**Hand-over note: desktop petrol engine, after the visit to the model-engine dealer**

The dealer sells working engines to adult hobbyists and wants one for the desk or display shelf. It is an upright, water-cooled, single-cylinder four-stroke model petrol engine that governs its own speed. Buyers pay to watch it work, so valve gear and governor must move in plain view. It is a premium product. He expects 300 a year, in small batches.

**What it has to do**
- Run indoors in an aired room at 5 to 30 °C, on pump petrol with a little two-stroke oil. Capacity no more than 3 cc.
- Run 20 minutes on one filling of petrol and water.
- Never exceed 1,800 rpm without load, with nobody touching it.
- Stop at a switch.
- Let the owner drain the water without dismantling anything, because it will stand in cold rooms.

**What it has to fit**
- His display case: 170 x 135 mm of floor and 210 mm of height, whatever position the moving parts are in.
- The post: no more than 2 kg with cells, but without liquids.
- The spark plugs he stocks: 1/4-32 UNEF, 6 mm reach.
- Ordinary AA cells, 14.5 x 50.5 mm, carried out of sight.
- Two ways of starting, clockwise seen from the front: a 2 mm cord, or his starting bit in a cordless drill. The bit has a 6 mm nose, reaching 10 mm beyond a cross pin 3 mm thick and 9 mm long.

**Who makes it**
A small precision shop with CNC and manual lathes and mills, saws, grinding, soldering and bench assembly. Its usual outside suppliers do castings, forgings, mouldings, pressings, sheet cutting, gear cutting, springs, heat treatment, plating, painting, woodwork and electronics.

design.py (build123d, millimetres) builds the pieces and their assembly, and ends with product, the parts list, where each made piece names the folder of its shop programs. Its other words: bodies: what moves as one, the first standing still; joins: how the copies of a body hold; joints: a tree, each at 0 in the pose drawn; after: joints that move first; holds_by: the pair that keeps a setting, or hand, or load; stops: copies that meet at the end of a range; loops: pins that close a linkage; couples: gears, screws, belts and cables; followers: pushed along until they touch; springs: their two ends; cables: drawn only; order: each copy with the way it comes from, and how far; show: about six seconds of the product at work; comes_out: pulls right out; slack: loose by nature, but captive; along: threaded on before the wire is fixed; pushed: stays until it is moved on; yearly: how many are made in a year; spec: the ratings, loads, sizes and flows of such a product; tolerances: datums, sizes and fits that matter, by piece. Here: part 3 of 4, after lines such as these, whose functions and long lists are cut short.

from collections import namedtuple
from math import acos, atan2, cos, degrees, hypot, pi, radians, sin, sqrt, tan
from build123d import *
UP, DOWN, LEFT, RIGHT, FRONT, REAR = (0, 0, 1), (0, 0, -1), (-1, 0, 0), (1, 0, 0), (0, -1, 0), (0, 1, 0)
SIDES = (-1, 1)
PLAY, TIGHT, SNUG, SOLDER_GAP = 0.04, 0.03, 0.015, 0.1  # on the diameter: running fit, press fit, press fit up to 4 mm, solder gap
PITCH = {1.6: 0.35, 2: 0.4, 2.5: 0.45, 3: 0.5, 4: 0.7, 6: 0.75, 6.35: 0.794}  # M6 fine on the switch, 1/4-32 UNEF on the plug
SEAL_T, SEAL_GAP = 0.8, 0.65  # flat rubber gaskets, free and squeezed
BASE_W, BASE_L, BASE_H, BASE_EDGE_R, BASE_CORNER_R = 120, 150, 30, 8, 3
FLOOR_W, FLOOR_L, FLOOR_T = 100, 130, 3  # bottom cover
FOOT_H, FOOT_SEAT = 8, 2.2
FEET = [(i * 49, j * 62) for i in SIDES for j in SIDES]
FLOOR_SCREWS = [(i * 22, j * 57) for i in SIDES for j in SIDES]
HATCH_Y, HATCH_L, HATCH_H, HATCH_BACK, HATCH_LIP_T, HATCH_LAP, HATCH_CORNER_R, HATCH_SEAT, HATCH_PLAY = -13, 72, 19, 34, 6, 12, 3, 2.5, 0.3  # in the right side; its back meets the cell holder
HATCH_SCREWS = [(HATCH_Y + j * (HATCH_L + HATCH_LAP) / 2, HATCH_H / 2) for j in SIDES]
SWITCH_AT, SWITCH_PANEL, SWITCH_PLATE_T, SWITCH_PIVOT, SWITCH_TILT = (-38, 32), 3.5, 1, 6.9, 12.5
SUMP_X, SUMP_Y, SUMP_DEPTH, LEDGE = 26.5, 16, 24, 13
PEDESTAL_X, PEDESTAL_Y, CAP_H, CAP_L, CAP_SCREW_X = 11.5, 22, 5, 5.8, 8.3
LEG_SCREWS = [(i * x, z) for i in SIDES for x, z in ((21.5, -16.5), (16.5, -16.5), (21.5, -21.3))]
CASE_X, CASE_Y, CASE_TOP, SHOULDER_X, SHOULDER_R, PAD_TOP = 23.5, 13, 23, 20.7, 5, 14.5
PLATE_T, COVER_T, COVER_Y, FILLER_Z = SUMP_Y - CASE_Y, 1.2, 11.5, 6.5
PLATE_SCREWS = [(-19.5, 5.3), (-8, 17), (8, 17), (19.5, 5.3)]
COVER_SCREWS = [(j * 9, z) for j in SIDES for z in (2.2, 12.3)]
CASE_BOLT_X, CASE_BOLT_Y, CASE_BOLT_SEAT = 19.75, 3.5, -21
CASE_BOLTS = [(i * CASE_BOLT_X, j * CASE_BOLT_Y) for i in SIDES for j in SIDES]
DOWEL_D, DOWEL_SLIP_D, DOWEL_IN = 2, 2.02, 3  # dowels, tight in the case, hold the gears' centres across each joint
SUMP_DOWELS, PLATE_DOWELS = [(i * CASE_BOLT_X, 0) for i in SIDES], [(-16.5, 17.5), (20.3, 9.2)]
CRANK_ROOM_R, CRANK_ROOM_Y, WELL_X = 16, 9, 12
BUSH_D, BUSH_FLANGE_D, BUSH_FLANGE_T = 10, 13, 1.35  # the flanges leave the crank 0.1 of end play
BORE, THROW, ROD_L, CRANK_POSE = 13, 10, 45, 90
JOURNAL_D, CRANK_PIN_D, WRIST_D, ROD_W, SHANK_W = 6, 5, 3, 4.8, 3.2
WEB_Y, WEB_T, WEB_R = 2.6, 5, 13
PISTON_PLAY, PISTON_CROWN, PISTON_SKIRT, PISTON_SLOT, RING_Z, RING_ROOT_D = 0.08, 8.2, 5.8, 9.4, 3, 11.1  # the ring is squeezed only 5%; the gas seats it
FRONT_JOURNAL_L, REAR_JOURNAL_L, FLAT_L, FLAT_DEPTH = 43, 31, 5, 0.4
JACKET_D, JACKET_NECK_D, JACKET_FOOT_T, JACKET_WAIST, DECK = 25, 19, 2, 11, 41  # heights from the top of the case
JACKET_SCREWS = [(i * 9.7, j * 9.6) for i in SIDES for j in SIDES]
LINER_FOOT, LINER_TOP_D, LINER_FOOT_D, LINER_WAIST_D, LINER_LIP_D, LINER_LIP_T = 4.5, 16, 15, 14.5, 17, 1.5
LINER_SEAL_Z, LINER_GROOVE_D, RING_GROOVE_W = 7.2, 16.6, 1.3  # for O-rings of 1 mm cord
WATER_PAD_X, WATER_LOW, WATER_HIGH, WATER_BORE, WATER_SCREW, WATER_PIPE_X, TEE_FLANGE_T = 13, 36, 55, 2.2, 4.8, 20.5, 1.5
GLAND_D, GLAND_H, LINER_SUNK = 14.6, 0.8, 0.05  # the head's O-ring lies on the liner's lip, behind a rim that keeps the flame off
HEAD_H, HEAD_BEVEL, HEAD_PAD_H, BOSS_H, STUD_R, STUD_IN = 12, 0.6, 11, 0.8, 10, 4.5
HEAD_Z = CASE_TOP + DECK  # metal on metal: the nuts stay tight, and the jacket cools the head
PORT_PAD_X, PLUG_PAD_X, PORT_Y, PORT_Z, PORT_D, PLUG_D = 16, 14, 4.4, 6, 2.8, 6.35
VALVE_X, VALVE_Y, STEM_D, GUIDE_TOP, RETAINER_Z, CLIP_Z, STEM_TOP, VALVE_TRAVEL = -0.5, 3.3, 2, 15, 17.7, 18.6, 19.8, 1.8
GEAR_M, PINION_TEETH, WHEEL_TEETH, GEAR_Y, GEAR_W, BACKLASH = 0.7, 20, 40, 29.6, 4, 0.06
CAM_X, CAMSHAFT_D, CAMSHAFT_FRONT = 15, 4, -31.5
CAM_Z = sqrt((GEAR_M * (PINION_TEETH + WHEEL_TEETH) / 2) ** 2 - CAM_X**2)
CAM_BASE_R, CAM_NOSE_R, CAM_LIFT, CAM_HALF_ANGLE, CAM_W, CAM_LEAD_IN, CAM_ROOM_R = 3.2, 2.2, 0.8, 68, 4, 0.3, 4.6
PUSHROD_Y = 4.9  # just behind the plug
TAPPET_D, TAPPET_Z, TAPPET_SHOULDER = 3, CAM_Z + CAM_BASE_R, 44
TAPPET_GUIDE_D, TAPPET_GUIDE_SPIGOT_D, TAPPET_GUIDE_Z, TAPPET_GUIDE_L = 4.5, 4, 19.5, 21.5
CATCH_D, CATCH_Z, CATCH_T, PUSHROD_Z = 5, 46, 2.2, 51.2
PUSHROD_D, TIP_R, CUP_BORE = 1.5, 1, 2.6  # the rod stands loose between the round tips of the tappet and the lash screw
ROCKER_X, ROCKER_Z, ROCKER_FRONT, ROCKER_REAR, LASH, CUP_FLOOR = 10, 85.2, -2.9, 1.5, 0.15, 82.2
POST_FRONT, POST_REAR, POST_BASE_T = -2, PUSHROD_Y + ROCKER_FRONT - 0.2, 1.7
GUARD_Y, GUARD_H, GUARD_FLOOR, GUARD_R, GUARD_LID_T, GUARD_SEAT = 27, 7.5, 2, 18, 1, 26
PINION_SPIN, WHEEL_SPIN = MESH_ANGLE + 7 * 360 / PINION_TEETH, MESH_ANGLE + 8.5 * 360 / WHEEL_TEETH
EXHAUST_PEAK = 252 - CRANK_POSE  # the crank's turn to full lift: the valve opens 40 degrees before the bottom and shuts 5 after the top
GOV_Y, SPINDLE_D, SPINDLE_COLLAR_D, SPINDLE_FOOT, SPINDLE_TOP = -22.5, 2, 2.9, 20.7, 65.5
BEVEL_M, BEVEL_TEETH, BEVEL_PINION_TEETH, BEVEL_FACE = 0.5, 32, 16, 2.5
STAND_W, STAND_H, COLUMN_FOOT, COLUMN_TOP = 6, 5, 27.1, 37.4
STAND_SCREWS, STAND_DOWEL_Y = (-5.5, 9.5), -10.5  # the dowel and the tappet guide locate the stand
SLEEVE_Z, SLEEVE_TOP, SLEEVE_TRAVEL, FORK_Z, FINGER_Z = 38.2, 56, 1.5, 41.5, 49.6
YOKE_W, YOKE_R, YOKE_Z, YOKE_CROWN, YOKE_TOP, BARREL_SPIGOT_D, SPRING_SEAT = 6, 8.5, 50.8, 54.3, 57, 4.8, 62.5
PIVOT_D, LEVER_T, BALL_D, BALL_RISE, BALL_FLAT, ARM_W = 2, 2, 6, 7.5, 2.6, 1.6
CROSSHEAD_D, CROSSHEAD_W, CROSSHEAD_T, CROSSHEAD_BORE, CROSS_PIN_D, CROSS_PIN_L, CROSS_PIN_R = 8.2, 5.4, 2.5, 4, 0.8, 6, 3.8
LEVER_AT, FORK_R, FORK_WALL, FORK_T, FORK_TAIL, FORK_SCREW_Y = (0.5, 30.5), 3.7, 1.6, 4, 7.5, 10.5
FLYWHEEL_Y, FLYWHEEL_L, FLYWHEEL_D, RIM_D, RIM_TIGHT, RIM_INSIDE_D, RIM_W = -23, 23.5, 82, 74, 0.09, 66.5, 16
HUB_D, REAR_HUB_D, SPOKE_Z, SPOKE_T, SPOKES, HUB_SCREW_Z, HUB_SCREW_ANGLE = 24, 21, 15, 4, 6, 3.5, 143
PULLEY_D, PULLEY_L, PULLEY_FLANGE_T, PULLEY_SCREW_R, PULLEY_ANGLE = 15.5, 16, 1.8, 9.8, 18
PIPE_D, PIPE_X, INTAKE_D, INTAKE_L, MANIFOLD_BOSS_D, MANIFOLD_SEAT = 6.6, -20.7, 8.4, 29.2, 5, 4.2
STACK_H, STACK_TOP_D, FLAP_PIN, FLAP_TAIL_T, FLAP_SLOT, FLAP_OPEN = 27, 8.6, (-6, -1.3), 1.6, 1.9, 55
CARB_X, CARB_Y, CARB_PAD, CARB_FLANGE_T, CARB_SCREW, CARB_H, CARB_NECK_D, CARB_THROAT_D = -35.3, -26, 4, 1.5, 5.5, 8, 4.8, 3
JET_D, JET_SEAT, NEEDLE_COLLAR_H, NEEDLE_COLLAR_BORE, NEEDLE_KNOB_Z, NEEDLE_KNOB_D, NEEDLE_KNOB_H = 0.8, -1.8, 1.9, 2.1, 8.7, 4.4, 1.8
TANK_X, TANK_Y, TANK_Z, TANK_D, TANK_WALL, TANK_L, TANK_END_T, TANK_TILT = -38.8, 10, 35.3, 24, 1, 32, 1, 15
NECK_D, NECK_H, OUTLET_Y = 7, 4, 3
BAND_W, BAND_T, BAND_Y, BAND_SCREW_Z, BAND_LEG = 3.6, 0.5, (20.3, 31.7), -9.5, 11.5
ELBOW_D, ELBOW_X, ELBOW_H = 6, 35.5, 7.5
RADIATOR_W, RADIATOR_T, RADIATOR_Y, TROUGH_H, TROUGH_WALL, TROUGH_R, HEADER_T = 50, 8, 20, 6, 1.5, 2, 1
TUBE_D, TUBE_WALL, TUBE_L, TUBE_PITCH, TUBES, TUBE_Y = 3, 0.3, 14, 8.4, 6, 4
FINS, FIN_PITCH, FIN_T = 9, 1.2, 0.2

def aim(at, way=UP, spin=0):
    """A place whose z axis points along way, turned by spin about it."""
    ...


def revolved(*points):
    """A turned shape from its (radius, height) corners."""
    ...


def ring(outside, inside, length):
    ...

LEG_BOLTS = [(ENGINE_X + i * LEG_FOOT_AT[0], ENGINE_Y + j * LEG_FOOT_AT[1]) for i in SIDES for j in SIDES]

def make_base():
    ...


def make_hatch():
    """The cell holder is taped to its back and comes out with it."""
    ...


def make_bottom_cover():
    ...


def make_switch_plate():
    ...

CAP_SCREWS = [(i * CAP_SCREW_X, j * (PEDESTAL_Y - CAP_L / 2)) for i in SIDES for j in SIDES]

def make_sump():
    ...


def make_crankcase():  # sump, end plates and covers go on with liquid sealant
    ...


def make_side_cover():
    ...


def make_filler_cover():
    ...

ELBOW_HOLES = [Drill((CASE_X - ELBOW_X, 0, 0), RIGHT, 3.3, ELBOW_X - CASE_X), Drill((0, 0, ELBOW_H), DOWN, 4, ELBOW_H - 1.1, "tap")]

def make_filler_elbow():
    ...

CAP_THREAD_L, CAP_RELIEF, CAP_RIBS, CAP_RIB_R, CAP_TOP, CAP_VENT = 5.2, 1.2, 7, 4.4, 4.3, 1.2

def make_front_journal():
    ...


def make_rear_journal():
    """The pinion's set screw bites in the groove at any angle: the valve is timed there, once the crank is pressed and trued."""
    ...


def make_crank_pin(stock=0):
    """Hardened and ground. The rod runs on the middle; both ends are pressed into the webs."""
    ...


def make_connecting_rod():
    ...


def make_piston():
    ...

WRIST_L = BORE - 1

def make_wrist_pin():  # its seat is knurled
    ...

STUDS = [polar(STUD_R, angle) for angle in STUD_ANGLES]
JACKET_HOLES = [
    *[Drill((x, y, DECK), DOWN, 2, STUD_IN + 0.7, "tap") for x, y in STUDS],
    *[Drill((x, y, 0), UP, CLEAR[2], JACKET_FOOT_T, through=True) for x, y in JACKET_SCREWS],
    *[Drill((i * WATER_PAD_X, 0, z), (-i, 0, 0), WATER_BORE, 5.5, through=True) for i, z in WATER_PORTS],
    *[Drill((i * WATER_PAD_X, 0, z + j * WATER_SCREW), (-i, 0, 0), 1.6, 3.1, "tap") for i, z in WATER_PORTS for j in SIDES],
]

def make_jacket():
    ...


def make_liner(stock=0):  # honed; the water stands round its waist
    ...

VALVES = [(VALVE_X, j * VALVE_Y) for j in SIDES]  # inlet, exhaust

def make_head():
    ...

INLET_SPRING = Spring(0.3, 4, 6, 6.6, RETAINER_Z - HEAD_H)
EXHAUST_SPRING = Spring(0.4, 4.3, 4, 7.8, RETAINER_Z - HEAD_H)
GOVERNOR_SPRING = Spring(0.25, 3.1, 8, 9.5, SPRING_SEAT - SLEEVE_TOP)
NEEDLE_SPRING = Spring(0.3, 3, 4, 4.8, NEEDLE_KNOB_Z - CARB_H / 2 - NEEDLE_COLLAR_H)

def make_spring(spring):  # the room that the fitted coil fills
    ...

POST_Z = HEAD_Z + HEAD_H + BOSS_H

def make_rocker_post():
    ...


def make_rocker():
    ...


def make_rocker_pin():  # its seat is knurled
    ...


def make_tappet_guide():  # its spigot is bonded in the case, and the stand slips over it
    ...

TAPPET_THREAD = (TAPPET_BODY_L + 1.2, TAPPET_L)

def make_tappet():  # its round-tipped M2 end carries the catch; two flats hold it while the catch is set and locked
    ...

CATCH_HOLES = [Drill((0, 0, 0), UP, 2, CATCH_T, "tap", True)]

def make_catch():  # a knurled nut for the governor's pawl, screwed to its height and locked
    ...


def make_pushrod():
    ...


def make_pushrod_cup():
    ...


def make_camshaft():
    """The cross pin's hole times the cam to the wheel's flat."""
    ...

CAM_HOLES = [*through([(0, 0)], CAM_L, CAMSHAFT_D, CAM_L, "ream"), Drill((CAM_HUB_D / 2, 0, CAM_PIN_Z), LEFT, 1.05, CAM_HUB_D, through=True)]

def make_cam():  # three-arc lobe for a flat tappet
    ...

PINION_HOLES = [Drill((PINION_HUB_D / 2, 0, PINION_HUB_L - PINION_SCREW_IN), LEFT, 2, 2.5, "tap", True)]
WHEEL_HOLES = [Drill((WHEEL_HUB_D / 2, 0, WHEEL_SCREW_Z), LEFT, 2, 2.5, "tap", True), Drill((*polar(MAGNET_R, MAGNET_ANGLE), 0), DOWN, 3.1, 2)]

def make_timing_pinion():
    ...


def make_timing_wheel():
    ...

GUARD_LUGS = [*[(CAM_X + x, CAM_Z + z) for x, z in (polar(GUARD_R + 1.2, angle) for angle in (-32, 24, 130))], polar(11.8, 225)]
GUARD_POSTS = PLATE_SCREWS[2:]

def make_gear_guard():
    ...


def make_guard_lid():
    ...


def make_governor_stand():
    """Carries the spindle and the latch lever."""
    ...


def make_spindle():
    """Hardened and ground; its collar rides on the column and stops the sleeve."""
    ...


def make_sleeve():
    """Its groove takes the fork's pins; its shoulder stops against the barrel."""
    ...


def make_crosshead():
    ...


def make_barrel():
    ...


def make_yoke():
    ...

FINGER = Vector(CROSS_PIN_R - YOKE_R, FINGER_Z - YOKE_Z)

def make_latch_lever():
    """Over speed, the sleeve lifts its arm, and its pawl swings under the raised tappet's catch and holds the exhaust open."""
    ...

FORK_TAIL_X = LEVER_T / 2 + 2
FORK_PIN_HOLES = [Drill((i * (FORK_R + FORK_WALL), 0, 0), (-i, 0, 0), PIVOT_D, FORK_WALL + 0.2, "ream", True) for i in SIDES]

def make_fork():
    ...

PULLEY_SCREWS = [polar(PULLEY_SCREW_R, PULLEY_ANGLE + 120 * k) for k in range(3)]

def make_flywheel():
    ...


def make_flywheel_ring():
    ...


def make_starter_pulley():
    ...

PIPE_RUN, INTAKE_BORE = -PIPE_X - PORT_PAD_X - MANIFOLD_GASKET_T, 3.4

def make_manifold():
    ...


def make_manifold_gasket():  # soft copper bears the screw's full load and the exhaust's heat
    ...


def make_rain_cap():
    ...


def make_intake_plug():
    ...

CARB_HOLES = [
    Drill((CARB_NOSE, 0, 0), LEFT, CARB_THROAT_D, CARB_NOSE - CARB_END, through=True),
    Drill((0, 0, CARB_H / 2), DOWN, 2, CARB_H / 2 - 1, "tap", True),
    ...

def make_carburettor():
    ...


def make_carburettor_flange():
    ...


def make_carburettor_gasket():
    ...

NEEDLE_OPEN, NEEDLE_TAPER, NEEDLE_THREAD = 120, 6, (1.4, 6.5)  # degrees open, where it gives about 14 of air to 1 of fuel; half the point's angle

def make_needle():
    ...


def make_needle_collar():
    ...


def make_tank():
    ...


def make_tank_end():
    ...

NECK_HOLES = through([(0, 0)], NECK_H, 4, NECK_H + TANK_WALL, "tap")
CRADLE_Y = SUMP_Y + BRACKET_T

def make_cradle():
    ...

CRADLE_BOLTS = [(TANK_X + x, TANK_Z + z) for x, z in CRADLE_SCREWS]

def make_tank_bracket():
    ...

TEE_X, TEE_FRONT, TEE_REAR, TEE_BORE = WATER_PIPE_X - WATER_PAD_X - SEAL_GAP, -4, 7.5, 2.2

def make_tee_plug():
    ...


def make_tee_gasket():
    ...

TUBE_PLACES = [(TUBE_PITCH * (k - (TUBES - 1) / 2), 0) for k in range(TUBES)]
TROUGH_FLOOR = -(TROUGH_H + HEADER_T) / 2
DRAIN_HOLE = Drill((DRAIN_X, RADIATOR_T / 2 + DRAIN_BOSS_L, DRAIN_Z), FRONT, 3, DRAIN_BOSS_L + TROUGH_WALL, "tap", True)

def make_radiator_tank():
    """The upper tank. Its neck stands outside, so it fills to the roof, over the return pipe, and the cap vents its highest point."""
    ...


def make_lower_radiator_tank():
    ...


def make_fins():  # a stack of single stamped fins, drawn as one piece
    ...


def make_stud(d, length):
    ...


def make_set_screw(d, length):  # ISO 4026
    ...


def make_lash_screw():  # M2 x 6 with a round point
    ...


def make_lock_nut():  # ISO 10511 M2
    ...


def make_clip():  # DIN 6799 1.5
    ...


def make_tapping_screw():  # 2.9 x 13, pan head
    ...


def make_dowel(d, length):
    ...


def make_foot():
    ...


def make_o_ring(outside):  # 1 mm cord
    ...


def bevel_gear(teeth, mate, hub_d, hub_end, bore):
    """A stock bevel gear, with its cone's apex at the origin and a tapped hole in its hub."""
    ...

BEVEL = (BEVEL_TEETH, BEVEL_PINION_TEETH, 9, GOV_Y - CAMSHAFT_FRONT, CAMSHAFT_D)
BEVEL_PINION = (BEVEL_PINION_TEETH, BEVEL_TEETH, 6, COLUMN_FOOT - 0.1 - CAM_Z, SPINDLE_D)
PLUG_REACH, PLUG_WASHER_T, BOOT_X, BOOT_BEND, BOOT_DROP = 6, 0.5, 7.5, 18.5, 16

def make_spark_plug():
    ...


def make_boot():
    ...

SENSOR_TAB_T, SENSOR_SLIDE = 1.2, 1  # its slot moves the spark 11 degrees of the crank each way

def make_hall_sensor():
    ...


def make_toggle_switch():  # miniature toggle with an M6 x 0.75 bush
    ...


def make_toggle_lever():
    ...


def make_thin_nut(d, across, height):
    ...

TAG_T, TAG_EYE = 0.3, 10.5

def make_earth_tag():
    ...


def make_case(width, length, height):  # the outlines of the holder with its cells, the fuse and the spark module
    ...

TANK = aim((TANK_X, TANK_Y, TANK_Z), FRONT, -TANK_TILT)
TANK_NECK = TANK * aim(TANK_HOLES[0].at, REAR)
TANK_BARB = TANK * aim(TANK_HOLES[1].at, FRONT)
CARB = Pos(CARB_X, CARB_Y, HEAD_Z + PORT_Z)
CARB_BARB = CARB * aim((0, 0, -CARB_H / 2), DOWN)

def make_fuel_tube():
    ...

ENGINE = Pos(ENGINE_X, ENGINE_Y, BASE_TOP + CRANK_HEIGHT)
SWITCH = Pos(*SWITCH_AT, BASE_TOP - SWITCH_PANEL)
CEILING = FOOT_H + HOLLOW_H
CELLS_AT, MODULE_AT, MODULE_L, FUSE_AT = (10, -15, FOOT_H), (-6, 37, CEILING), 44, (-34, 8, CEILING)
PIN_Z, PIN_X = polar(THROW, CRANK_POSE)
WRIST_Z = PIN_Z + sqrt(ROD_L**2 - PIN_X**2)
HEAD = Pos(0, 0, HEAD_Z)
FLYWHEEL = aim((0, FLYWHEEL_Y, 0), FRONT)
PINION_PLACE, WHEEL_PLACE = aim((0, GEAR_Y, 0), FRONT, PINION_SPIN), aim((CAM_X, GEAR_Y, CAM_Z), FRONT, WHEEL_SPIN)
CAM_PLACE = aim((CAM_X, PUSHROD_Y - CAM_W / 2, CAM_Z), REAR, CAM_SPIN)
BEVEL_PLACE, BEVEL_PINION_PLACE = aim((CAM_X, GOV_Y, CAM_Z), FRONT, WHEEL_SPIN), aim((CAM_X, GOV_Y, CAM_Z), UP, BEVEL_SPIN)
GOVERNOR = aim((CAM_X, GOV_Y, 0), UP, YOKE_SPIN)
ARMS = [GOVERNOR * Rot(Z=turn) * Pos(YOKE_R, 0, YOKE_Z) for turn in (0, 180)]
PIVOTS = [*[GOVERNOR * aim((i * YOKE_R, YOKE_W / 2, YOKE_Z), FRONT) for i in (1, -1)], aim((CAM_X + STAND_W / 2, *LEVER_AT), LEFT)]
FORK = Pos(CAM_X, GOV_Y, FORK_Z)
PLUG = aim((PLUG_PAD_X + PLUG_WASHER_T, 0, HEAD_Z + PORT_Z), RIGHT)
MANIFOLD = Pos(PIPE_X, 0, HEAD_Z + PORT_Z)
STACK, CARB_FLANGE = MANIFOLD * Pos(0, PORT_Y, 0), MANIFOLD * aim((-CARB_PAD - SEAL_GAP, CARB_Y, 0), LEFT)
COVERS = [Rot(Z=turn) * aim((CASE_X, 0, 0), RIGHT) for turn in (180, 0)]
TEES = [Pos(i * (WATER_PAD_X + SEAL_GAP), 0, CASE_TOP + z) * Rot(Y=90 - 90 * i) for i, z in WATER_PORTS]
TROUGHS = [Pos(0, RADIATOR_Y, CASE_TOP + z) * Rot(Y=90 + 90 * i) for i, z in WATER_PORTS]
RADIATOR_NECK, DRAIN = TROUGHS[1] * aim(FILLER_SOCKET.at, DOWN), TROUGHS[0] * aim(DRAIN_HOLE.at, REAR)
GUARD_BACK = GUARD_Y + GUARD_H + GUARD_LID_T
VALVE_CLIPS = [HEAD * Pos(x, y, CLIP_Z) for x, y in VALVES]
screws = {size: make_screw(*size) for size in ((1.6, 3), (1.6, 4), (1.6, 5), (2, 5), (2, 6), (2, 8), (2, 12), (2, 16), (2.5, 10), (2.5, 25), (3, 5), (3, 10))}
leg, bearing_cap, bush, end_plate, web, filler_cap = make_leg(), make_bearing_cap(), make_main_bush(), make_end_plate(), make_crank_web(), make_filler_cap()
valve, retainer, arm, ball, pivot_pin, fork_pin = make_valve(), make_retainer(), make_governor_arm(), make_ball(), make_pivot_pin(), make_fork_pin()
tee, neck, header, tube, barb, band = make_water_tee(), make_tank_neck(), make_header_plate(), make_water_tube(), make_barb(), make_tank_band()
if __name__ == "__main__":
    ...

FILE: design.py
    nut, clip, foot, wood_screw, tank_end = make_lock_nut(), make_clip(), make_foot(), make_tapping_screw(), make_tank_end()
    dowel, cup, tee_plug = make_dowel(DOWEL_D, 2 * DOWEL_IN), make_pushrod_cup(), make_tee_plug()
    assembly = Compound(children=[
        Pos(0, 0, FOOT_H) * make_base(),  # Base-1
        Pos(0, 0, FOOT_H - FLOOR_T) * make_bottom_cover(),  # Bottom cover-1
        *[Pos(x, y, FOOT_H) * foot for x, y in FEET],  # Foot
        *[aim((x, y, FOOT_H - t), DOWN) * wood_screw for places, t in ((FEET, FOOT_SEAT), (FLOOR_SCREWS, FLOOR_T)) for x, y in places],  # Wood screw

        Pos(0, 0, FOOT_H) * make_hatch(),  # Hatch-1
        *[aim((BASE_W / 2 - HATCH_SEAT, y, FOOT_H + z), RIGHT) * wood_screw for y, z in HATCH_SCREWS],  # Wood screw
        Pos(CELLS_AT) * make_case(48, 67, 18.5),  # Cell holder-1
        aim(MODULE_AT, DOWN) * make_case(MODULE_L, 20, 14),  # Spark module-1
        aim(FUSE_AT, DOWN) * make_case(8, 8, 3),  # Fuse-1
        SWITCH * make_toggle_switch(),  # Toggle switch-1
        SWITCH * Pos(0, 0, SWITCH_PIVOT) * Rot(X=SWITCH_TILT) * make_toggle_lever(),  # Toggle lever-1
        SWITCH * Pos(0, 0, SWITCH_PANEL) * make_switch_plate(),  # Switch plate-1
        SWITCH * Pos(0, 0, SWITCH_PANEL + SWITCH_PLATE_T) * make_thin_nut(6, 8, 2),  # Switch nut-1
        *[aim((x, y, CEILING), DOWN) * ring(7, 3.2, 0.5) for x, y in LEG_BOLTS],  # Washer
        Pos(*LEG_BOLTS[3], CEILING - 0.5 - TAG_T) * make_earth_tag(),  # Earth tag-1
        *[aim((x, y, CEILING - 0.5 - TAG_T * (k == 3)), DOWN) * screws[3, 10] for k, (x, y) in enumerate(LEG_BOLTS)],  # Leg bolt, thread lock
        *[ENGINE * Rot(Z=turn) * leg for turn in (0, 180)],  # Leg

        *[ENGINE * aim((x, j * SUMP_Y, z), (0, j, 0)) * screws[2, 8] for j in SIDES for x, z in LEG_SCREWS],  # Leg screw
        ENGINE * make_sump(),  # Sump-1
        *[ENGINE * Rot(Z=turn) * aim((0, CAP_L - PEDESTAL_Y, 0), FRONT) * bearing_cap for turn in (0, 180)],  # Bearing cap
        *[ENGINE * Pos(x, y, CAP_H) * screws[2.5, 10] for x, y in CAP_SCREWS],  # Cap screw
        *[ENGINE * Rot(Z=turn) * aim((0, BUSH_FLANGE_T - CRANK_ROOM_Y, 0), FRONT) * bush for turn in (0, 180)],  # Main bush
        ENGINE * make_crankcase(),  # Crankcase-1
        *[ENGINE * Pos(x, y, -DOWEL_IN) * dowel for x, y in SUMP_DOWELS],  # Dowel
        *[ENGINE * aim((x, j * (CASE_Y - DOWEL_IN), z), (0, j, 0)) * dowel for j in SIDES for x, z in PLATE_DOWELS],  # Dowel
        ENGINE * Pos(CAM_X, STAND_DOWEL_Y, CASE_TOP - DOWEL_IN) * dowel,  # Dowel-7
        *[ENGINE * aim((x, y, CASE_BOLT_SEAT), DOWN) * screws[2.5, 25] for x, y in CASE_BOLTS],  # Case bolt
        *[ENGINE * aim((0, y, 0), FRONT) * end_plate for y in (-CASE_Y, SUMP_Y)],  # End plate
        *[ENGINE * aim((x, -SUMP_Y, z), FRONT) * screws[2, 6] for x, z in PLATE_SCREWS],  # Plate screw
        ENGINE * COVERS[0] * make_side_cover(),  # Side cover-1
        ENGINE * COVERS[1] * make_filler_cover(),  # Filler cover-1
        *[ENGINE * cover * Pos(y, z, COVER_T) * screws[1.6, 4] for cover in COVERS for y, z in COVER_SCREWS],  # Cover screw
        ENGINE * Pos(ELBOW_X, 0, FILLER_Z) * make_filler_elbow(),  # Filler elbow-1
        *[ENGINE * at * filler_cap for at in (Pos(ELBOW_X, 0, FILLER_Z + ELBOW_H), TANK_NECK * Pos(0, 0, NECK_H), RADIATOR_NECK * Pos(0, 0, NECK_H))],  # Filler cap
        ENGINE * aim((0, -WEB_Y, 0), FRONT, HUB_SCREW_ANGLE) * make_front_journal(),  # Front journal-1
        ENGINE * aim((0, WEB_Y, 0), REAR) * make_rear_journal(),  # Rear journal-1
        *[ENGINE * aim((0, y, 0), FRONT, -CRANK_POSE) * web for y in (-WEB_Y, WEB_Y + WEB_T)],  # Crank web
        ENGINE * aim((PIN_X, WEB_Y + WEB_T, PIN_Z), FRONT) * make_crank_pin(),  # Crank pin-1
        ENGINE * aim((PIN_X, 0, PIN_Z), FRONT, degrees(atan2(PIN_X, WRIST_Z - PIN_Z))) * make_connecting_rod(),  # Connecting rod-1
        ENGINE * Pos(0, 0, WRIST_Z) * make_piston(),  # Piston-1
        ENGINE * Pos(0, 0, WRIST_Z + RING_Z) * make_o_ring(BORE),  # Piston seal-1
        ENGINE * aim((0, -WRIST_L / 2, WRIST_Z), REAR) * make_wrist_pin(),  # Wrist pin-1
        ENGINE * Pos(0, 0, CASE_TOP) * make_jacket(),  # Jacket-1

        ENGINE * Pos(0, 0, CASE_TOP + LINER_FOOT) * make_liner(),  # Liner-1
        ENGINE * Pos(0, 0, CASE_TOP + LINER_SEAL_Z) * make_o_ring(LINER_FOOT_D + 2),  # Liner seal-1
        *[ENGINE * Pos(x, y, CASE_TOP + JACKET_FOOT_T) * screws[2, 5] for x, y in JACKET_SCREWS],  # Jacket screw
        *[ENGINE * Pos(x, y, HEAD_Z - STUD_IN + 22) * make_stud(2, 22) for x, y in STUDS[:2]],  # Long stud, thread lock
        *[ENGINE * Pos(x, y, HEAD_Z - STUD_IN + 20) * make_stud(2, 20) for x, y in STUDS[2:]],  # Stud, thread lock
        ENGINE * Pos(0, 0, HEAD_Z - GLAND_H / 2) * make_o_ring(LINER_LIP_D),  # Head seal-1
        ENGINE * HEAD * make_head(),  # Head-1
        *[ENGINE * Pos(x, y, POST_Z + POST_BASE_T * (k < 2)) * nut for k, (x, y) in enumerate(STUDS)],  # Head nut
        *[ENGINE * HEAD * Pos(x, y) * valve for x, y in VALVES],  # Valve
        ENGINE * HEAD * Pos(*VALVES[0], HEAD_H) * make_spring(INLET_SPRING),  # Inlet spring-1
        ENGINE * HEAD * Pos(*VALVES[1], HEAD_H) * make_spring(EXHAUST_SPRING),  # Exhaust spring-1
        *[ENGINE * HEAD * Pos(x, y, RETAINER_Z) * retainer for x, y in VALVES],  # Retainer
        *[ENGINE * at * clip for at in (*VALVE_CLIPS, *[pivot * Pos(0, 0, YOKE_W + 0.1) for pivot in PIVOTS])],  # Clip
        ENGINE * Pos(0, 0, POST_Z) * make_rocker_post(),  # Rocker post-1
        ENGINE * Pos(ROCKER_X, PUSHROD_Y, ROCKER_Z) * make_rocker(),  # Rocker-1
        ENGINE * aim((ROCKER_X, POST_FRONT, ROCKER_Z), REAR) * make_rocker_pin(),  # Rocker pin-1
        ENGINE * Pos(CAM_X, PUSHROD_Y, CUP_FLOOR + 6) * make_lash_screw(),  # Lash screw, thread lock-1
        ENGINE * Pos(CAM_X, PUSHROD_Y, TAPPET_GUIDE_Z) * make_tappet_guide(),  # Tappet guide-1
        ENGINE * Pos(CAM_X, PUSHROD_Y, TAPPET_Z) * make_tappet(),  # Tappet-1
        ENGINE * Pos(CAM_X, PUSHROD_Y, CATCH_Z) * make_catch(),  # Catch-1
        ENGINE * Pos(CAM_X, PUSHROD_Y, CATCH_Z + CATCH_T) * make_thin_nut(2, 4, 1),  # Catch nut-1
        ENGINE * Pos(CAM_X, PUSHROD_Y, PUSHROD_Z) * make_pushrod(),  # Pushrod-1
        *[ENGINE * aim((CAM_X, PUSHROD_Y, z), way) * cup for z, way in ((CUP_FLOOR, UP), (PUSHROD_Z, DOWN))],  # Pushrod cup
        ENGINE * aim((CAM_X, CAMSHAFT_FRONT, CAM_Z), REAR, -WHEEL_SPIN) * make_camshaft(),  # Camshaft-1
        ENGINE * CAM_PLACE * make_cam(),  # Cam-1
        ENGINE * CAM_PLACE * aim(CAM_HOLES[1].at, LEFT) * make_dowel(1, 6),  # Cam pin-1
        ENGINE * PINION_PLACE * make_timing_pinion(),  # Timing pinion-1
        ENGINE * WHEEL_PLACE * make_timing_wheel(),  # Timing wheel-1
        *[ENGINE * at * aim((d / 2 - FLAT_DEPTH + 2.5, 0, hole.at[2]), RIGHT) * make_set_screw(2, 2.5) for at, d, hole in ((PINION_PLACE, JOURNAL_D, PINION_HOLES[0]), (WHEEL_PLACE, CAMSHAFT_D, WHEEL_HOLES[0]))],  # Gear set screw, thread lock
        ENGINE * WHEEL_PLACE * aim(WHEEL_HOLES[1].at, DOWN) * revolved((0, 0), (1.5, 0), (1.5, 2), (0, 2)),  # Magnet-1
        ENGINE * aim((0, GUARD_Y, 0), FRONT) * make_gear_guard(),  # Gear guard-1
        ENGINE * aim((0, GUARD_BACK, 0), FRONT) * make_guard_lid(),  # Guard lid-1
        *[ENGINE * aim((x, GUARD_SEAT, z), REAR) * screws[2, 16] for x, z in GUARD_POSTS],  # Guard screw
        *[ENGINE * (aim((x, GUARD_BACK, z), REAR) if k else aim((x, GUARD_Y - SENSOR_TAB_T, z), FRONT)) * screws[2, 12] for k, (x, z) in enumerate(GUARD_LUGS)],  # Lid bolt
        *[ENGINE * (aim((x, GUARD_Y, z), FRONT) if k else aim((x, GUARD_BACK, z), REAR)) * nut for k, (x, z) in enumerate(GUARD_LUGS)],  # Lid nut
        ENGINE * aim((0, GUARD_Y, 0), FRONT) * make_hall_sensor(),  # Hall sensor-1
        ENGINE * BEVEL_PLACE * bevel_gear(*BEVEL),  # Bevel wheel-1
        ENGINE * BEVEL_PINION_PLACE * bevel_gear(*BEVEL_PINION),  # Bevel pinion-1
        *[ENGINE * at * aim((r + 3, 0, gear[3] - 2), RIGHT) * make_set_screw(2, 3) for at, r, gear in ((BEVEL_PLACE, CAMSHAFT_D / 2 - FLAT_DEPTH, BEVEL), (BEVEL_PINION_PLACE, (SPINDLE_D - PLAY) / 2, BEVEL_PINION))],  # Bevel set screw, thread lock
        ENGINE * Pos(CAM_X, 0, CASE_TOP) * make_governor_stand(),  # Governor stand-1
        *[ENGINE * Pos(CAM_X, y, CASE_TOP + STAND_H) * screws[2, 8] for y in STAND_SCREWS],  # Stand screw
        ENGINE * GOVERNOR * Pos(0, 0, SPINDLE_FOOT) * make_spindle(),  # Spindle-1
        ENGINE * GOVERNOR * Pos(0, 0, SLEEVE_Z) * make_sleeve(),  # Sleeve-1
        ENGINE * GOVERNOR * Pos(0, 0, FINGER_Z) * make_crosshead(),  # Crosshead-1
        *[ENGINE * GOVERNOR * aim((i * CROSS_PIN_R, -CROSS_PIN_L / 2, FINGER_Z), REAR) * make_dowel(CROSS_PIN_D, CROSS_PIN_L) for i in SIDES],  # Cross pin
        ENGINE * GOVERNOR * Pos(0, 0, SLEEVE_TOP) * make_spring(GOVERNOR_SPRING),  # Governor spring-1
        ENGINE * GOVERNOR * Pos(0, 0, YOKE_CROWN) * make_barrel(),  # Barrel-1
        ENGINE * GOVERNOR * Pos(0, 0, YOKE_Z) * make_yoke(),  # Yoke-1
        *[ENGINE * at * Rot(X=90) * arm for at in ARMS],  # Governor arm
        *[ENGINE * at * Pos(0, 0, BALL_RISE) * ball for at in ARMS],  # Ball
        *[ENGINE * at * pivot_pin for at in PIVOTS],  # Pivot pin
        ENGINE * aim((CAM_X, *LEVER_AT), RIGHT) * make_latch_lever(),  # Latch lever-1
        ENGINE * FORK * make_fork(),  # Fork-1
        *[ENGINE * FORK * aim(hole.at, hole.way) * fork_pin for hole in FORK_PIN_HOLES],  # Fork pin
        ENGINE * FORK * aim((FORK_TAIL_X, FORK_SCREW_Y, 0), RIGHT) * screws[1.6, 4],  # Fork screw, thread lock-1
        ENGINE * FLYWHEEL * make_flywheel(),  # Flywheel-1
        ENGINE * FLYWHEEL * Pos(0, 0, FLYWHEEL_L - RIM_W) * make_flywheel_ring(),  # Flywheel ring-1
        ENGINE * FLYWHEEL * Rot(Z=HUB_SCREW_ANGLE) * aim((JOURNAL_D / 2 - FLAT_DEPTH + 6, 0, HUB_SCREW_Z), RIGHT) * make_set_screw(4, 6),  # Flywheel set screw, thread lock-1
        ENGINE * FLYWHEEL * Pos(0, 0, FLYWHEEL_L) * make_starter_pulley(),  # Starter pulley-1
        *[ENGINE * FLYWHEEL * Pos(x, y, FLYWHEEL_L + PULLEY_FLANGE_T) * screws[1.6, 5] for x, y in PULLEY_SCREWS],  # Pulley screw, thread lock
        ENGINE * PLUG * Pos(0, 0, -PLUG_WASHER_T) * ring(8, 6.4, PLUG_WASHER_T),  # Plug washer-1
        ENGINE * PLUG * make_spark_plug(),  # Spark plug-1
        ENGINE * PLUG * make_boot(),  # Plug boot-1
        ENGINE * MANIFOLD * make_manifold(),  # Manifold-1
        ENGINE * MANIFOLD * aim((PIPE_RUN, 0, 0), RIGHT) * make_manifold_gasket(),  # Manifold gasket-1
        ENGINE * STACK * Pos(0, 0, STACK_H) * make_rain_cap(),  # Rain cap-1
        ENGINE * STACK * aim((2, FLAP_PIN[0], STACK_H + FLAP_PIN[1]), LEFT) * make_dowel(1, 4),  # Flap pin-1
        ENGINE * MANIFOLD * aim((0, -PORT_Y - INTAKE_L, 0), FRONT) * make_intake_plug(),  # Intake plug-1
        ENGINE * MANIFOLD * aim((-MANIFOLD_SEAT, 0, 0), LEFT) * ring(5, 2.2, 0.3),  # Manifold washer-1

        ENGINE * MANIFOLD * aim((-MANIFOLD_SEAT - 0.3, 0, 0), LEFT) * screws[2, 12],  # Manifold screw, thread lock-1
        ENGINE * CARB_FLANGE * Pos(0, 0, -SEAL_GAP) * make_carburettor_gasket(),  # Carburettor gasket-1
        ENGINE * CARB * make_carburettor(),  # Carburettor-1
        ENGINE * CARB_FLANGE * make_carburettor_flange(),  # Carburettor flange-1
        *[ENGINE * CARB_FLANGE * Pos(j * CARB_SCREW, 0, CARB_FLANGE_T) * screws[1.6, 4] for j in SIDES],  # Carburettor screw, thread lock
        ENGINE * CARB * make_needle(),  # Needle-1
        ENGINE * CARB * Pos(0, 0, CARB_H / 2) * make_needle_collar(),  # Needle collar-1
        ENGINE * CARB * Pos(0, 0, CARB_H / 2 + NEEDLE_COLLAR_H) * make_spring(NEEDLE_SPRING),  # Needle spring-1
        *[ENGINE * at * barb for at in (CARB_BARB, TANK_BARB)],  # Barb
        ENGINE * make_fuel_tube(),  # Fuel tube-1
        ENGINE * TANK * make_tank(),  # Tank-1
        *[ENGINE * TANK * at * tank_end for at in (Pos(), aim((0, 0, -TANK_L), DOWN))],  # Tank end
        *[ENGINE * at * neck for at in (TANK_NECK, RADIATOR_NECK)],  # Tank neck
        *[ENGINE * aim((TANK_X, y, TANK_Z), FRONT) * band for y in BAND_Y],  # Tank band
        *[ENGINE * aim((TANK_X + i * (TANK_D / 2 + BAND_T), y, TANK_Z + BAND_SCREW_Z), (i, 0, 0)) * screws[1.6, 3] for i in SIDES for y in BAND_Y],  # Band screw
        ENGINE * aim((TANK_X, CRADLE_Y, TANK_Z), FRONT) * make_cradle(),  # Cradle-1
        *[ENGINE * aim((x, SUMP_Y, z), FRONT) * screws[1.6, 5] for x, z in CRADLE_BOLTS],  # Cradle screw
        ENGINE * aim((0, CRADLE_Y, 0), FRONT) * make_tank_bracket(),  # Tank bracket-1
        *[ENGINE * aim((x, CRADLE_Y, z), REAR) * screws[2, 8] for x, z in PLATE_SCREWS[:2]],  # Bracket screw
        *[ENGINE * at * tee for at in TEES],  # Water tee
        *[ENGINE * at * aim((-SEAL_GAP, 0, 0), RIGHT, 90) * make_tee_gasket() for at in TEES],  # Tee gasket
        *[ENGINE * at * aim((TEE_FLANGE_T, 0, j * WATER_SCREW), RIGHT) * screws[1.6, 4] for at in TEES for j in SIDES],  # Tee screw, thread lock
        *[ENGINE * at * aim((TEE_X, TEE_FRONT, 0), FRONT) * tee_plug for at in TEES],  # Tee plug
        ENGINE * TROUGHS[0] * make_lower_radiator_tank(),  # Lower radiator tank-1
        ENGINE * TROUGHS[1] * make_radiator_tank(),  # Radiator tank-1
        *[ENGINE * at * Pos(0, 0, TROUGH_FLOOR + TROUGH_H) * header for at in TROUGHS],  # Header plate

        *[ENGINE * TROUGHS[0] * Pos(x, y, TROUGH_FLOOR + TROUGH_H) * tube for x, y in TUBE_PLACES],  # Water tube
        *[ENGINE * at * aim((TEE_X, TUBE_Y, 0), REAR) * tube for at in TEES],  # Water tube
        ENGINE * Pos(0, RADIATOR_Y, (WATER_LOW + WATER_HIGH - (FINS - 1) * FIN_PITCH - FIN_T) / 2) * make_fins(),  # Fins-1
        ENGINE * DRAIN * ring(5.5, 3.2, 0.8),  # Drain washer-1
        ENGINE * DRAIN * Pos(0, 0, 0.8) * screws[3, 5],  # Drain screw-1
    ])


def on(x, y, z, place=Pos()):
    """Where a point of the engine, or of a piece at this place on it, lies in the product."""
    return [round(v, 3) for v in (ENGINE * place * Pos(x, y, z)).position]


def way_of(place, way):
    """Which way a piece's own direction points in the product."""
    return [round(v, 4) for v in (place * Pos(way)).position - place.position]


def each(name, *numbers):
    return [f"{name}-{n}" for n in numbers]


def put(copies, way=None, travel=20, **more):
    """A step of the assembly; a bare name is the piece's first copy."""
    copies = [copies if copies[0] == "@" or copies[-1].isdigit() else copies + "-1"] if isinstance(copies, str) else copies
    return {"put": copies, **({"from": way, "travel": travel} if way else {}), **more}


def group(name, steps, way, travel):
    """Steps that are done aside, and the step that then fits the lot."""
    return [{"group": name, "steps": steps}, put("@" + name, way, travel)]


def made(material, finish, *names):
    return {name: {"folder": name.lower().replace(" ", "_"), "material": material, "finish": finish, **({"threads": THREADS[name]} if name in THREADS else {})} for name in names}


def bought(what, *names, **more):
    return {name: {"bought": what, **more} for name in names}


def thread(d, start, end, male=False):
    return {"male": male, "d": d, "pitch": PITCH[d], "from": list(start), "to": list(end)}


def tapped(holes):
    return [thread(hole.d, hole.at, Vector(hole.at) + Vector(hole.way) * hole.depth) for hole in holes if hole.how == "tap"]


def hub_thread(gear):
    _, _, hub_d, hub_end, bore = gear
    return [thread(2, (hub_d / 2, 0, hub_end - 2), (bore / 2, 0, hub_end - 2))]


def dowel_holes(places):
    return [{"at": at, "size": "H7", "position": 0.02} for at in places]


def close_faces(*places):
    return [{"at": at, "place": 0.03} for at in places]


THREADS = {
    "Jacket": tapped(JACKET_HOLES), "Filler elbow": tapped(ELBOW_HOLES), "Tank neck": tapped(NECK_HOLES), "Lower radiator tank": tapped([DRAIN_HOLE]), "Carburettor": tapped(CARB_HOLES),
    "Catch": tapped(CATCH_HOLES), "Tappet": [thread(2, *[(0, 0, z) for z in TAPPET_THREAD], True)],
    "Filler cap": [thread(4, (0, 0, -CAP_RELIEF), (0, 0, -CAP_THREAD_L), True)], "Needle": [thread(2, *[(0, 0, z) for z in NEEDLE_THREAD], True)],
}
STAINLESS = {"material": "stainless steel", "finish": "stainless steel"}
ARM_OUT, ARM_AXIS = [way_of(at, RIGHT) for at in ARMS], [way_of(at, REAR) for at in ARMS]
MODULE_LEFT, MODULE_RIGHT = (MODULE_AT[0] + i * MODULE_L / 2 for i in SIDES)
LEAD_END = on(0, -BOOT_DROP * cos(radians(5)), BOOT_BEND + BOOT_DROP * sin(radians(5)), PLUG)

product = {
    "name": "Vertical four-stroke model petrol engine with governor",
    "yearly": 300,
    "pieces": {
        **made("beech", "beech", "Base", "Hatch"),
        **made("plywood", "plywood", "Bottom cover"),
        **made("brass C360", "brass", "Leg", "Sump", "Bearing cap", "Crankcase", "End plate", "Filler cap", "Head", "Retainer", "Tappet guide", "Timing wheel", "Gear guard", "Governor stand", "Sleeve", "Barrel", "Yoke",
               "Ball", "Flywheel ring", "Carburettor", "Needle collar", "Barb", "Tank end", "Tank neck", "Cradle", "Radiator tank", "Lower radiator tank", "Tee plug"),
        **made("brass C260", "brass", "Side cover", "Filler cover", "Guard lid", "Crosshead", "Governor arm", "Fork", "Carburettor flange", "Tank", "Tank band", "Tank bracket", "Header plate", "Water tube", "Fins"),
        **made("brass CC754S", "brass", "Flywheel", "Jacket", "Rocker post", "Rocker", "Filler elbow", "Water tee"),
        **made("brass CC754S", "copper", "Manifold", "Rain cap"),
        **made("brass C360", "copper", "Intake plug"),
        **made("phosphor bronze", "bronze", "Main bush", "Connecting rod", "Tappet"),
        **made("alloy steel 42CrMo4", "steel", "Front journal", "Rear journal", "Crank pin", "Wrist pin", "Camshaft", "Cam", "Catch"),
        **made("steel C45", "steel", "Crank web", "Timing pinion", "Latch lever"),
        **made("aluminium 7075-T6", "aluminium", "Piston"),
        **made("stainless steel 303", "stainless steel", "Liner", "Valve", "Rocker pin", "Pushrod", "Pushrod cup", "Pivot pin", "Fork pin"),
        **made("stainless steel 420", "stainless steel", "Spindle", "Needle"),
        **made("stainless steel 304", "stainless steel", "Switch plate", "Inlet spring", "Exhaust spring", "Governor spring", "Needle spring"),
        **made("aluminium 6061-T6", "aluminium", "Starter pulley"),
        **made("copper", "copper", "Manifold gasket"),
        **made("rubber FKM", "#6b4a32 rubber", "Carburettor gasket", "Tee gasket"),
        **bought("ISO4762 M1.6x3", "Band screw", **STAINLESS),
        **bought("ISO4762 M1.6x4", "Cover screw", "Carburettor screw, thread lock", "Tee screw, thread lock", "Fork screw, thread lock", **STAINLESS),
        **bought("ISO4762 M1.6x5", "Pulley screw, thread lock", "Cradle screw", **STAINLESS),
        **bought("ISO4762 M2x5", "Jacket screw", **STAINLESS),
        **bought("ISO4762 M2x6", "Plate screw", **STAINLESS),
        **bought("ISO4762 M2x8", "Leg screw", "Stand screw", "Bracket screw", **STAINLESS),
        **bought("ISO4762 M2x12", "Lid bolt", "Manifold screw, thread lock", **STAINLESS),
        **bought("ISO4762 M2x16", "Guard screw", **STAINLESS),
        **bought("ISO4762 M2.5x10", "Cap screw", **STAINLESS),
        **bought("ISO4762 M2.5x25", "Case bolt", **STAINLESS),
        **bought("ISO4762 M3x5", "Drain screw", **STAINLESS),
        **bought("ISO4762 M3x10", "Leg bolt, thread lock", **STAINLESS),
        **bought("ISO4026 M2x3", "Bevel set screw, thread lock"),
        **bought("socket set screw M2x6, round point", "Lash screw, thread lock", material="steel", finish="blackened steel", threads=[thread(2, (0, 0, 0), (0, 0, TIP_R - 6), True)]),
        **bought("ISO4026 M2x2.5", "Gear set screw, thread lock"),
        **bought("ISO4026 M4x6", "Flywheel set screw, thread lock"),
        **bought("ROD M2x20", "Stud, thread lock", **STAINLESS),
        **bought("ROD M2x22", "Long stud, thread lock", **STAINLESS),
        **bought("ISO10511 M2", "Head nut", "Lid nut", **STAINLESS),
        **bought("ISO4035 M2", "Catch nut", **STAINLESS),
        **bought("ISO7089 M2", "Manifold washer", **STAINLESS),
        **bought("ISO7089 M3", "Washer"),
        **bought("DIN6799 1.5", "Clip", **STAINLESS),
        **bought("ISO2338 1x4", "Flap pin", material="brass", finish="brass"),
        **bought("ISO2338 0.8x6", "Cross pin", **STAINLESS),
        **bought("ISO2338 1x6", "Cam pin", **STAINLESS),
        **bought("ISO2338 2x6", "Dowel", **STAINLESS),
        **bought("TAPPING 2.9x13", "Wood screw"),
        **bought("MAGNET 3x2", "Magnet"),
        **bought("ORING 11x1", "Piston seal", material="rubber FKM", finish="black rubber"),
        **bought("ORING 15x1", "Liner seal", "Head seal", material="rubber FKM", finish="black rubber"),
        **bought("rubber foot 15 x 8, screw hole M3, 5 kg", "Foot", material="rubber", finish="black rubber", grams=1.6),
        **bought("copper sealing washer 6.4 x 8 x 0.5", "Plug washer", material="copper", finish="copper"),
        **bought("copper sealing washer 3.2 x 5.5 x 0.8", "Drain washer", material="copper", finish="copper"),
        **bought("miniature spark plug 1/4-32", "Spark plug", material="steel", finish="nickel", grams=4, threads=[thread(PLUG_D, (0, 0, 0), (0, 0, -PLUG_REACH), True)]),
        **bought("elbow spark plug boot for 1/4-32 plugs", "Plug boot", material="silicone", finish="black rubber"),
        **bought("fuel tube 2 x 3.2, petrol-proof", "Fuel tube", material="TPU", finish="#e4dfe2 plastic", tube=3.2),
        **bought("bevel gear, module 0.5, 32 teeth, bore 4", "Bevel wheel", material="brass", finish="brass", threads=hub_thread(BEVEL)),
        **bought("bevel gear, module 0.5, 16 teeth, bore 2", "Bevel pinion", material="steel", finish="steel", threads=hub_thread(BEVEL_PINION)),
        **bought("Hall sensor in a housing with a slotted tab, 4.5 V, with lead", "Hall sensor", material="PA6", finish="black plastic", grams=1),
        **bought("battery holder with lid, 3 x AA, 67 x 48 x 18.5, 4.5 V", "Cell holder", material="ABS", finish="black plastic", grams=98),
        **bought("resettable fuse 1.1 A 6 V, sleeved", "Fuse", material="PA6", finish="yellow plastic", grams=0.4),
        **bought("CDI spark module 4.5 V 1 W, Hall trigger", "Spark module", material="ABS", finish="black plastic", grams=25),
        **bought("miniature lever switch, single pole, 3 A, bush M6x0.75", "Toggle switch", material="brass", finish="nickel", grams=3.4, threads=[thread(6, (0, 0, 0.5), (0, 0, 9), True)]),
        **bought("miniature lever switch, single pole, 3 A, bush M6x0.75", "Toggle lever", material="brass", finish="chrome", grams=0.9),
        **bought("switch nut M6x0.75, 8 across flats", "Switch nut", material="brass", finish="nickel", threads=[thread(6, (0, 0, 0), (0, 0, 2))]),
        **bought("solder lug 3.2 x 5.5 x 0.3, tinned", "Earth tag", material="brass", finish="tin"),
    },
    "bodies": {
        "frame": ["Base-1"],
        "crank": ["Front journal-1", "Rear journal-1", *each("Crank web", 1, 2), "Crank pin-1", "Flywheel-1", "Flywheel ring-1", "Flywheel set screw, thread lock-1", "Starter pulley-1",
                  *each("Pulley screw, thread lock", 1, 2, 3), "Timing pinion-1", "Gear set screw, thread lock-1"],
        "rod": ["Connecting rod-1"],
        "piston": ["Piston-1", "Piston seal-1", "Wrist pin-1"],
        "camshaft": ["Camshaft-1", "Cam-1", "Cam pin-1", "Timing wheel-1", "Gear set screw, thread lock-2", "Magnet-1", "Bevel wheel-1", "Bevel set screw, thread lock-1"],
        "tappet": ["Tappet-1", "Catch-1", "Catch nut-1"],
        "pushrod": ["Pushrod-1", *each("Pushrod cup", 1, 2)],
        "rocker": ["Rocker-1", "Lash screw, thread lock-1"],
        "inlet valve": ["Valve-1", "Retainer-1", "Clip-1"],
        "exhaust valve": ["Valve-2", "Retainer-2", "Clip-2"],
        "governor": ["Spindle-1", "Bevel pinion-1", "Bevel set screw, thread lock-2", "Barrel-1", "Yoke-1", *each("Pivot pin", 1, 2), *each("Clip", 3, 4)],
        "sleeve": ["Sleeve-1", "Crosshead-1", *each("Cross pin", 1, 2)],
        **{f"weight {n}": [f"Governor arm-{n}", f"Ball-{n}"] for n in (1, 2)},
        "latch": ["Latch lever-1", "Fork-1", *each("Fork pin", 1, 2), "Fork screw, thread lock-1"],
        "needle": ["Needle-1"],
        "rain cap": ["Rain cap-1"],
        "toggle": ["Toggle lever-1"],
    },
    "joins": [
        *[[a + "-1", b, "press"] for a, b in (
            ("Front journal", "Crank web-1"), ("Rear journal", "Crank web-2"), ("Crank pin", "Crank web-1"), ("Crank pin", "Crank web-2"), ("Wrist pin", "Piston-1"), ("Liner", "Jacket-1"),
            ("Rocker pin", "Rocker post-1"), ("Spindle", "Barrel-1"), ("Fork", "Fork pin-1"), ("Fork", "Fork pin-2"),
            ("Flywheel ring", "Flywheel-1"), ("Plug boot", "Spark plug-1"), ("Fuel tube", "Barb-1"), ("Fuel tube", "Barb-2"))],  # boot and tube are only pushed on
        *[[dowel, "Crankcase-1", "press"] for dowel in each("Dowel", *range(1, 8))],
        *[[a + "-1", b, "solder"] for a, b in (
            ("Filler elbow", "Filler cover-1"), ("Barrel", "Yoke-1"), ("Sleeve", "Crosshead-1"), ("Intake plug", "Manifold-1"), ("Carburettor", "Carburettor flange-1"), ("Carburettor", "Barb-1"),
            ("Flap pin", "Manifold-1"), ("Tank", "Tank end-1"), ("Tank", "Tank end-2"), ("Tank", "Tank neck-1"), ("Tank", "Barb-2"), ("Radiator tank", "Tank neck-2"))],
        *[[f"{a}-{n}", f"{b}-{n + k}", "solder"] for n in (1, 2) for a, b, k in (("Ball", "Governor arm", 0), ("Water tee", "Tee plug", 0), ("Water tee", "Water tube", TUBES))],
        *[[tank, other, "solder"] for n, tank in enumerate(("Lower radiator tank-1", "Radiator tank-1"), 1) for other in (f"Header plate-{n}", f"Water tube-{TUBES + n}")],
        *[[tube, other, "solder"] for tube in each("Water tube", *range(1, TUBES + 1)) for other in ("Header plate-1", "Header plate-2", "Fins-1")],
        *[["Tank-1", band, "solder"] for band in each("Tank band", 1, 2)],
        *[[a, b, "glue"] for a, b in (  # retaining compound
            ("Tappet guide-1", "Crankcase-1"), ("Cam-1", "Camshaft-1"), ("Cam pin-1", "Cam-1"), ("Magnet-1", "Timing wheel-1"),
            ("Pushrod-1", "Pushrod cup-1"), ("Pushrod-1", "Pushrod cup-2"), ("Cross pin-1", "Crosshead-1"), ("Cross pin-2", "Crosshead-1"))],
        *[[a, b, "glue"] for a, b in (("Cell holder-1", "Hatch-1"), ("Spark module-1", "Base-1"), ("Fuse-1", "Base-1"))],  # double-sided tape
    ],

    "joints": [
        {"name": "crank", "type": "hinge", "on": "frame", "moves": "crank", "at": on(0, 0, 0), "axis": REAR},
        {"name": "big end", "type": "hinge", "on": "crank", "moves": "rod", "at": on(PIN_X, 0, PIN_Z), "axis": REAR},
        {"name": "piston", "type": "slide", "on": "frame", "moves": "piston", "at": on(0, 0, WRIST_Z), "axis": UP},
        {"name": "camshaft", "type": "hinge", "on": "frame", "moves": "camshaft", "at": on(CAM_X, 0, CAM_Z), "axis": REAR},
        {"name": "tappet", "type": "slide", "on": "frame", "moves": "tappet", "at": on(CAM_X, PUSHROD_Y, CASE_TOP), "axis": UP, "range": [0, CAM_LIFT]},
        {"name": "pushrod", "type": "ball", "on": "tappet", "moves": "pushrod", "at": on(CAM_X, PUSHROD_Y, PUSHROD_Z - TIP_R), "axis": UP, "slack": True},
        {"name": "rocker", "type": "hinge", "on": "frame", "moves": "rocker", "at": on(ROCKER_X, PUSHROD_Y, ROCKER_Z), "axis": FRONT, "range": [0, 10]},
        {"name": "inlet valve", "type": "slide", "on": "frame", "moves": "inlet valve", "at": on(*VALVES[0], HEAD_H, HEAD), "axis": DOWN, "range": [0, VALVE_TRAVEL], "holds_by": "load"},
        {"name": "exhaust valve", "type": "slide", "on": "frame", "moves": "exhaust valve", "at": on(*VALVES[1], HEAD_H, HEAD), "axis": DOWN, "range": [0, VALVE_TRAVEL]},
        {"name": "governor", "type": "hinge", "on": "frame", "moves": "governor", "at": on(0, 0, COLUMN_TOP, GOVERNOR), "axis": UP},
        {"name": "sleeve", "type": "slide", "on": "governor", "moves": "sleeve", "at": on(0, 0, FORK_Z, GOVERNOR), "axis": UP, "range": [0, SLEEVE_TRAVEL], "holds_by": "load", "after": {"crank": EXHAUST_PEAK}},
        *[{"name": f"weight {k + 1}", "type": "hinge", "on": "governor", "moves": f"weight {k + 1}", "at": on(0, 0, 0, ARMS[k]), "axis": ARM_AXIS[k], "range": [0, 19]} for k in (0, 1)],
        {"name": "latch", "type": "hinge", "on": "frame", "moves": "latch", "at": on(CAM_X, *LEVER_AT), "axis": LEFT, "range": [0, 4]},
        {"name": "needle", "type": "screw", "on": "frame", "moves": "needle", "at": on(0, 0, 0, CARB), "axis": UP, "pitch": PITCH[2], "range": [-NEEDLE_OPEN, 2700], "comes_out": True, "holds_by": ["Needle spring-1", "Needle-1"]},
        {"name": "rain cap", "type": "hinge", "on": "frame", "moves": "rain cap", "at": on(0, FLAP_PIN[0], STACK_H + FLAP_PIN[1], STACK), "axis": RIGHT, "range": [0, FLAP_OPEN], "holds_by": "load"},
        {"name": "toggle", "type": "hinge", "on": "frame", "moves": "toggle", "at": list((SWITCH * Pos(0, 0, SWITCH_PIVOT)).position), "axis": LEFT, "range": [0, 2 * SWITCH_TILT]},
    ],
    "stops": [
        {"joint": "inlet valve", "at": 0, "between": ["Valve-1", "Head-1"]},
        {"joint": "inlet valve", "at": VALVE_TRAVEL, "between": ["Retainer-1", "Head-1"]},
        {"joint": "sleeve", "at": 0, "between": ["Sleeve-1", "Spindle-1"]},
        {"joint": "sleeve", "at": SLEEVE_TRAVEL, "between": ["Sleeve-1", "Barrel-1"]},
        {"joint": "needle", "at": -NEEDLE_OPEN, "between": ["Needle-1", "Carburettor-1"]},
        *[{"joint": "rain cap", "at": angle, "between": ["Rain cap-1", "Manifold-1"]} for angle in (0, FLAP_OPEN)],
    ],
    "loops": [
        {"between": ["rod", "piston"], "at": on(0, 0, WRIST_Z), "axis": REAR},
        *[{"between": [f"weight {k + 1}", "sleeve"], "type": "slot", "at": on(FINGER.X, 0, FINGER.Y, ARMS[k]), "axis": ARM_AXIS[k], "along": way_of(ARMS[k] * Rot(X=90), FINGER.normalized())} for k in (0, 1)],
    ],
    "couples": [
        {"follows": "camshaft", "drive": "crank", "ratio": -PINION_TEETH / WHEEL_TEETH, "between": ["Timing wheel-1", "Timing pinion-1"]},
        {"follows": "governor", "drive": "camshaft", "ratio": BEVEL_TEETH / BEVEL_PINION_TEETH, "between": ["Bevel pinion-1", "Bevel wheel-1"]},
    ],
    "followers": [
        {"joint": "tappet", "between": ["Tappet-1", "Cam-1"], "toward": -1},
        {"joint": "rocker", "between": ["Lash screw, thread lock-1", "Pushrod-1"], "toward": -1},  # the exhaust spring loads it; within the lash it is free
        {"joint": "exhaust valve", "between": ["Valve-2", "Rocker-1"], "toward": -1},
        {"joint": "latch", "between": ["Fork pin-1", "Sleeve-1"], "pushed": True},
    ],
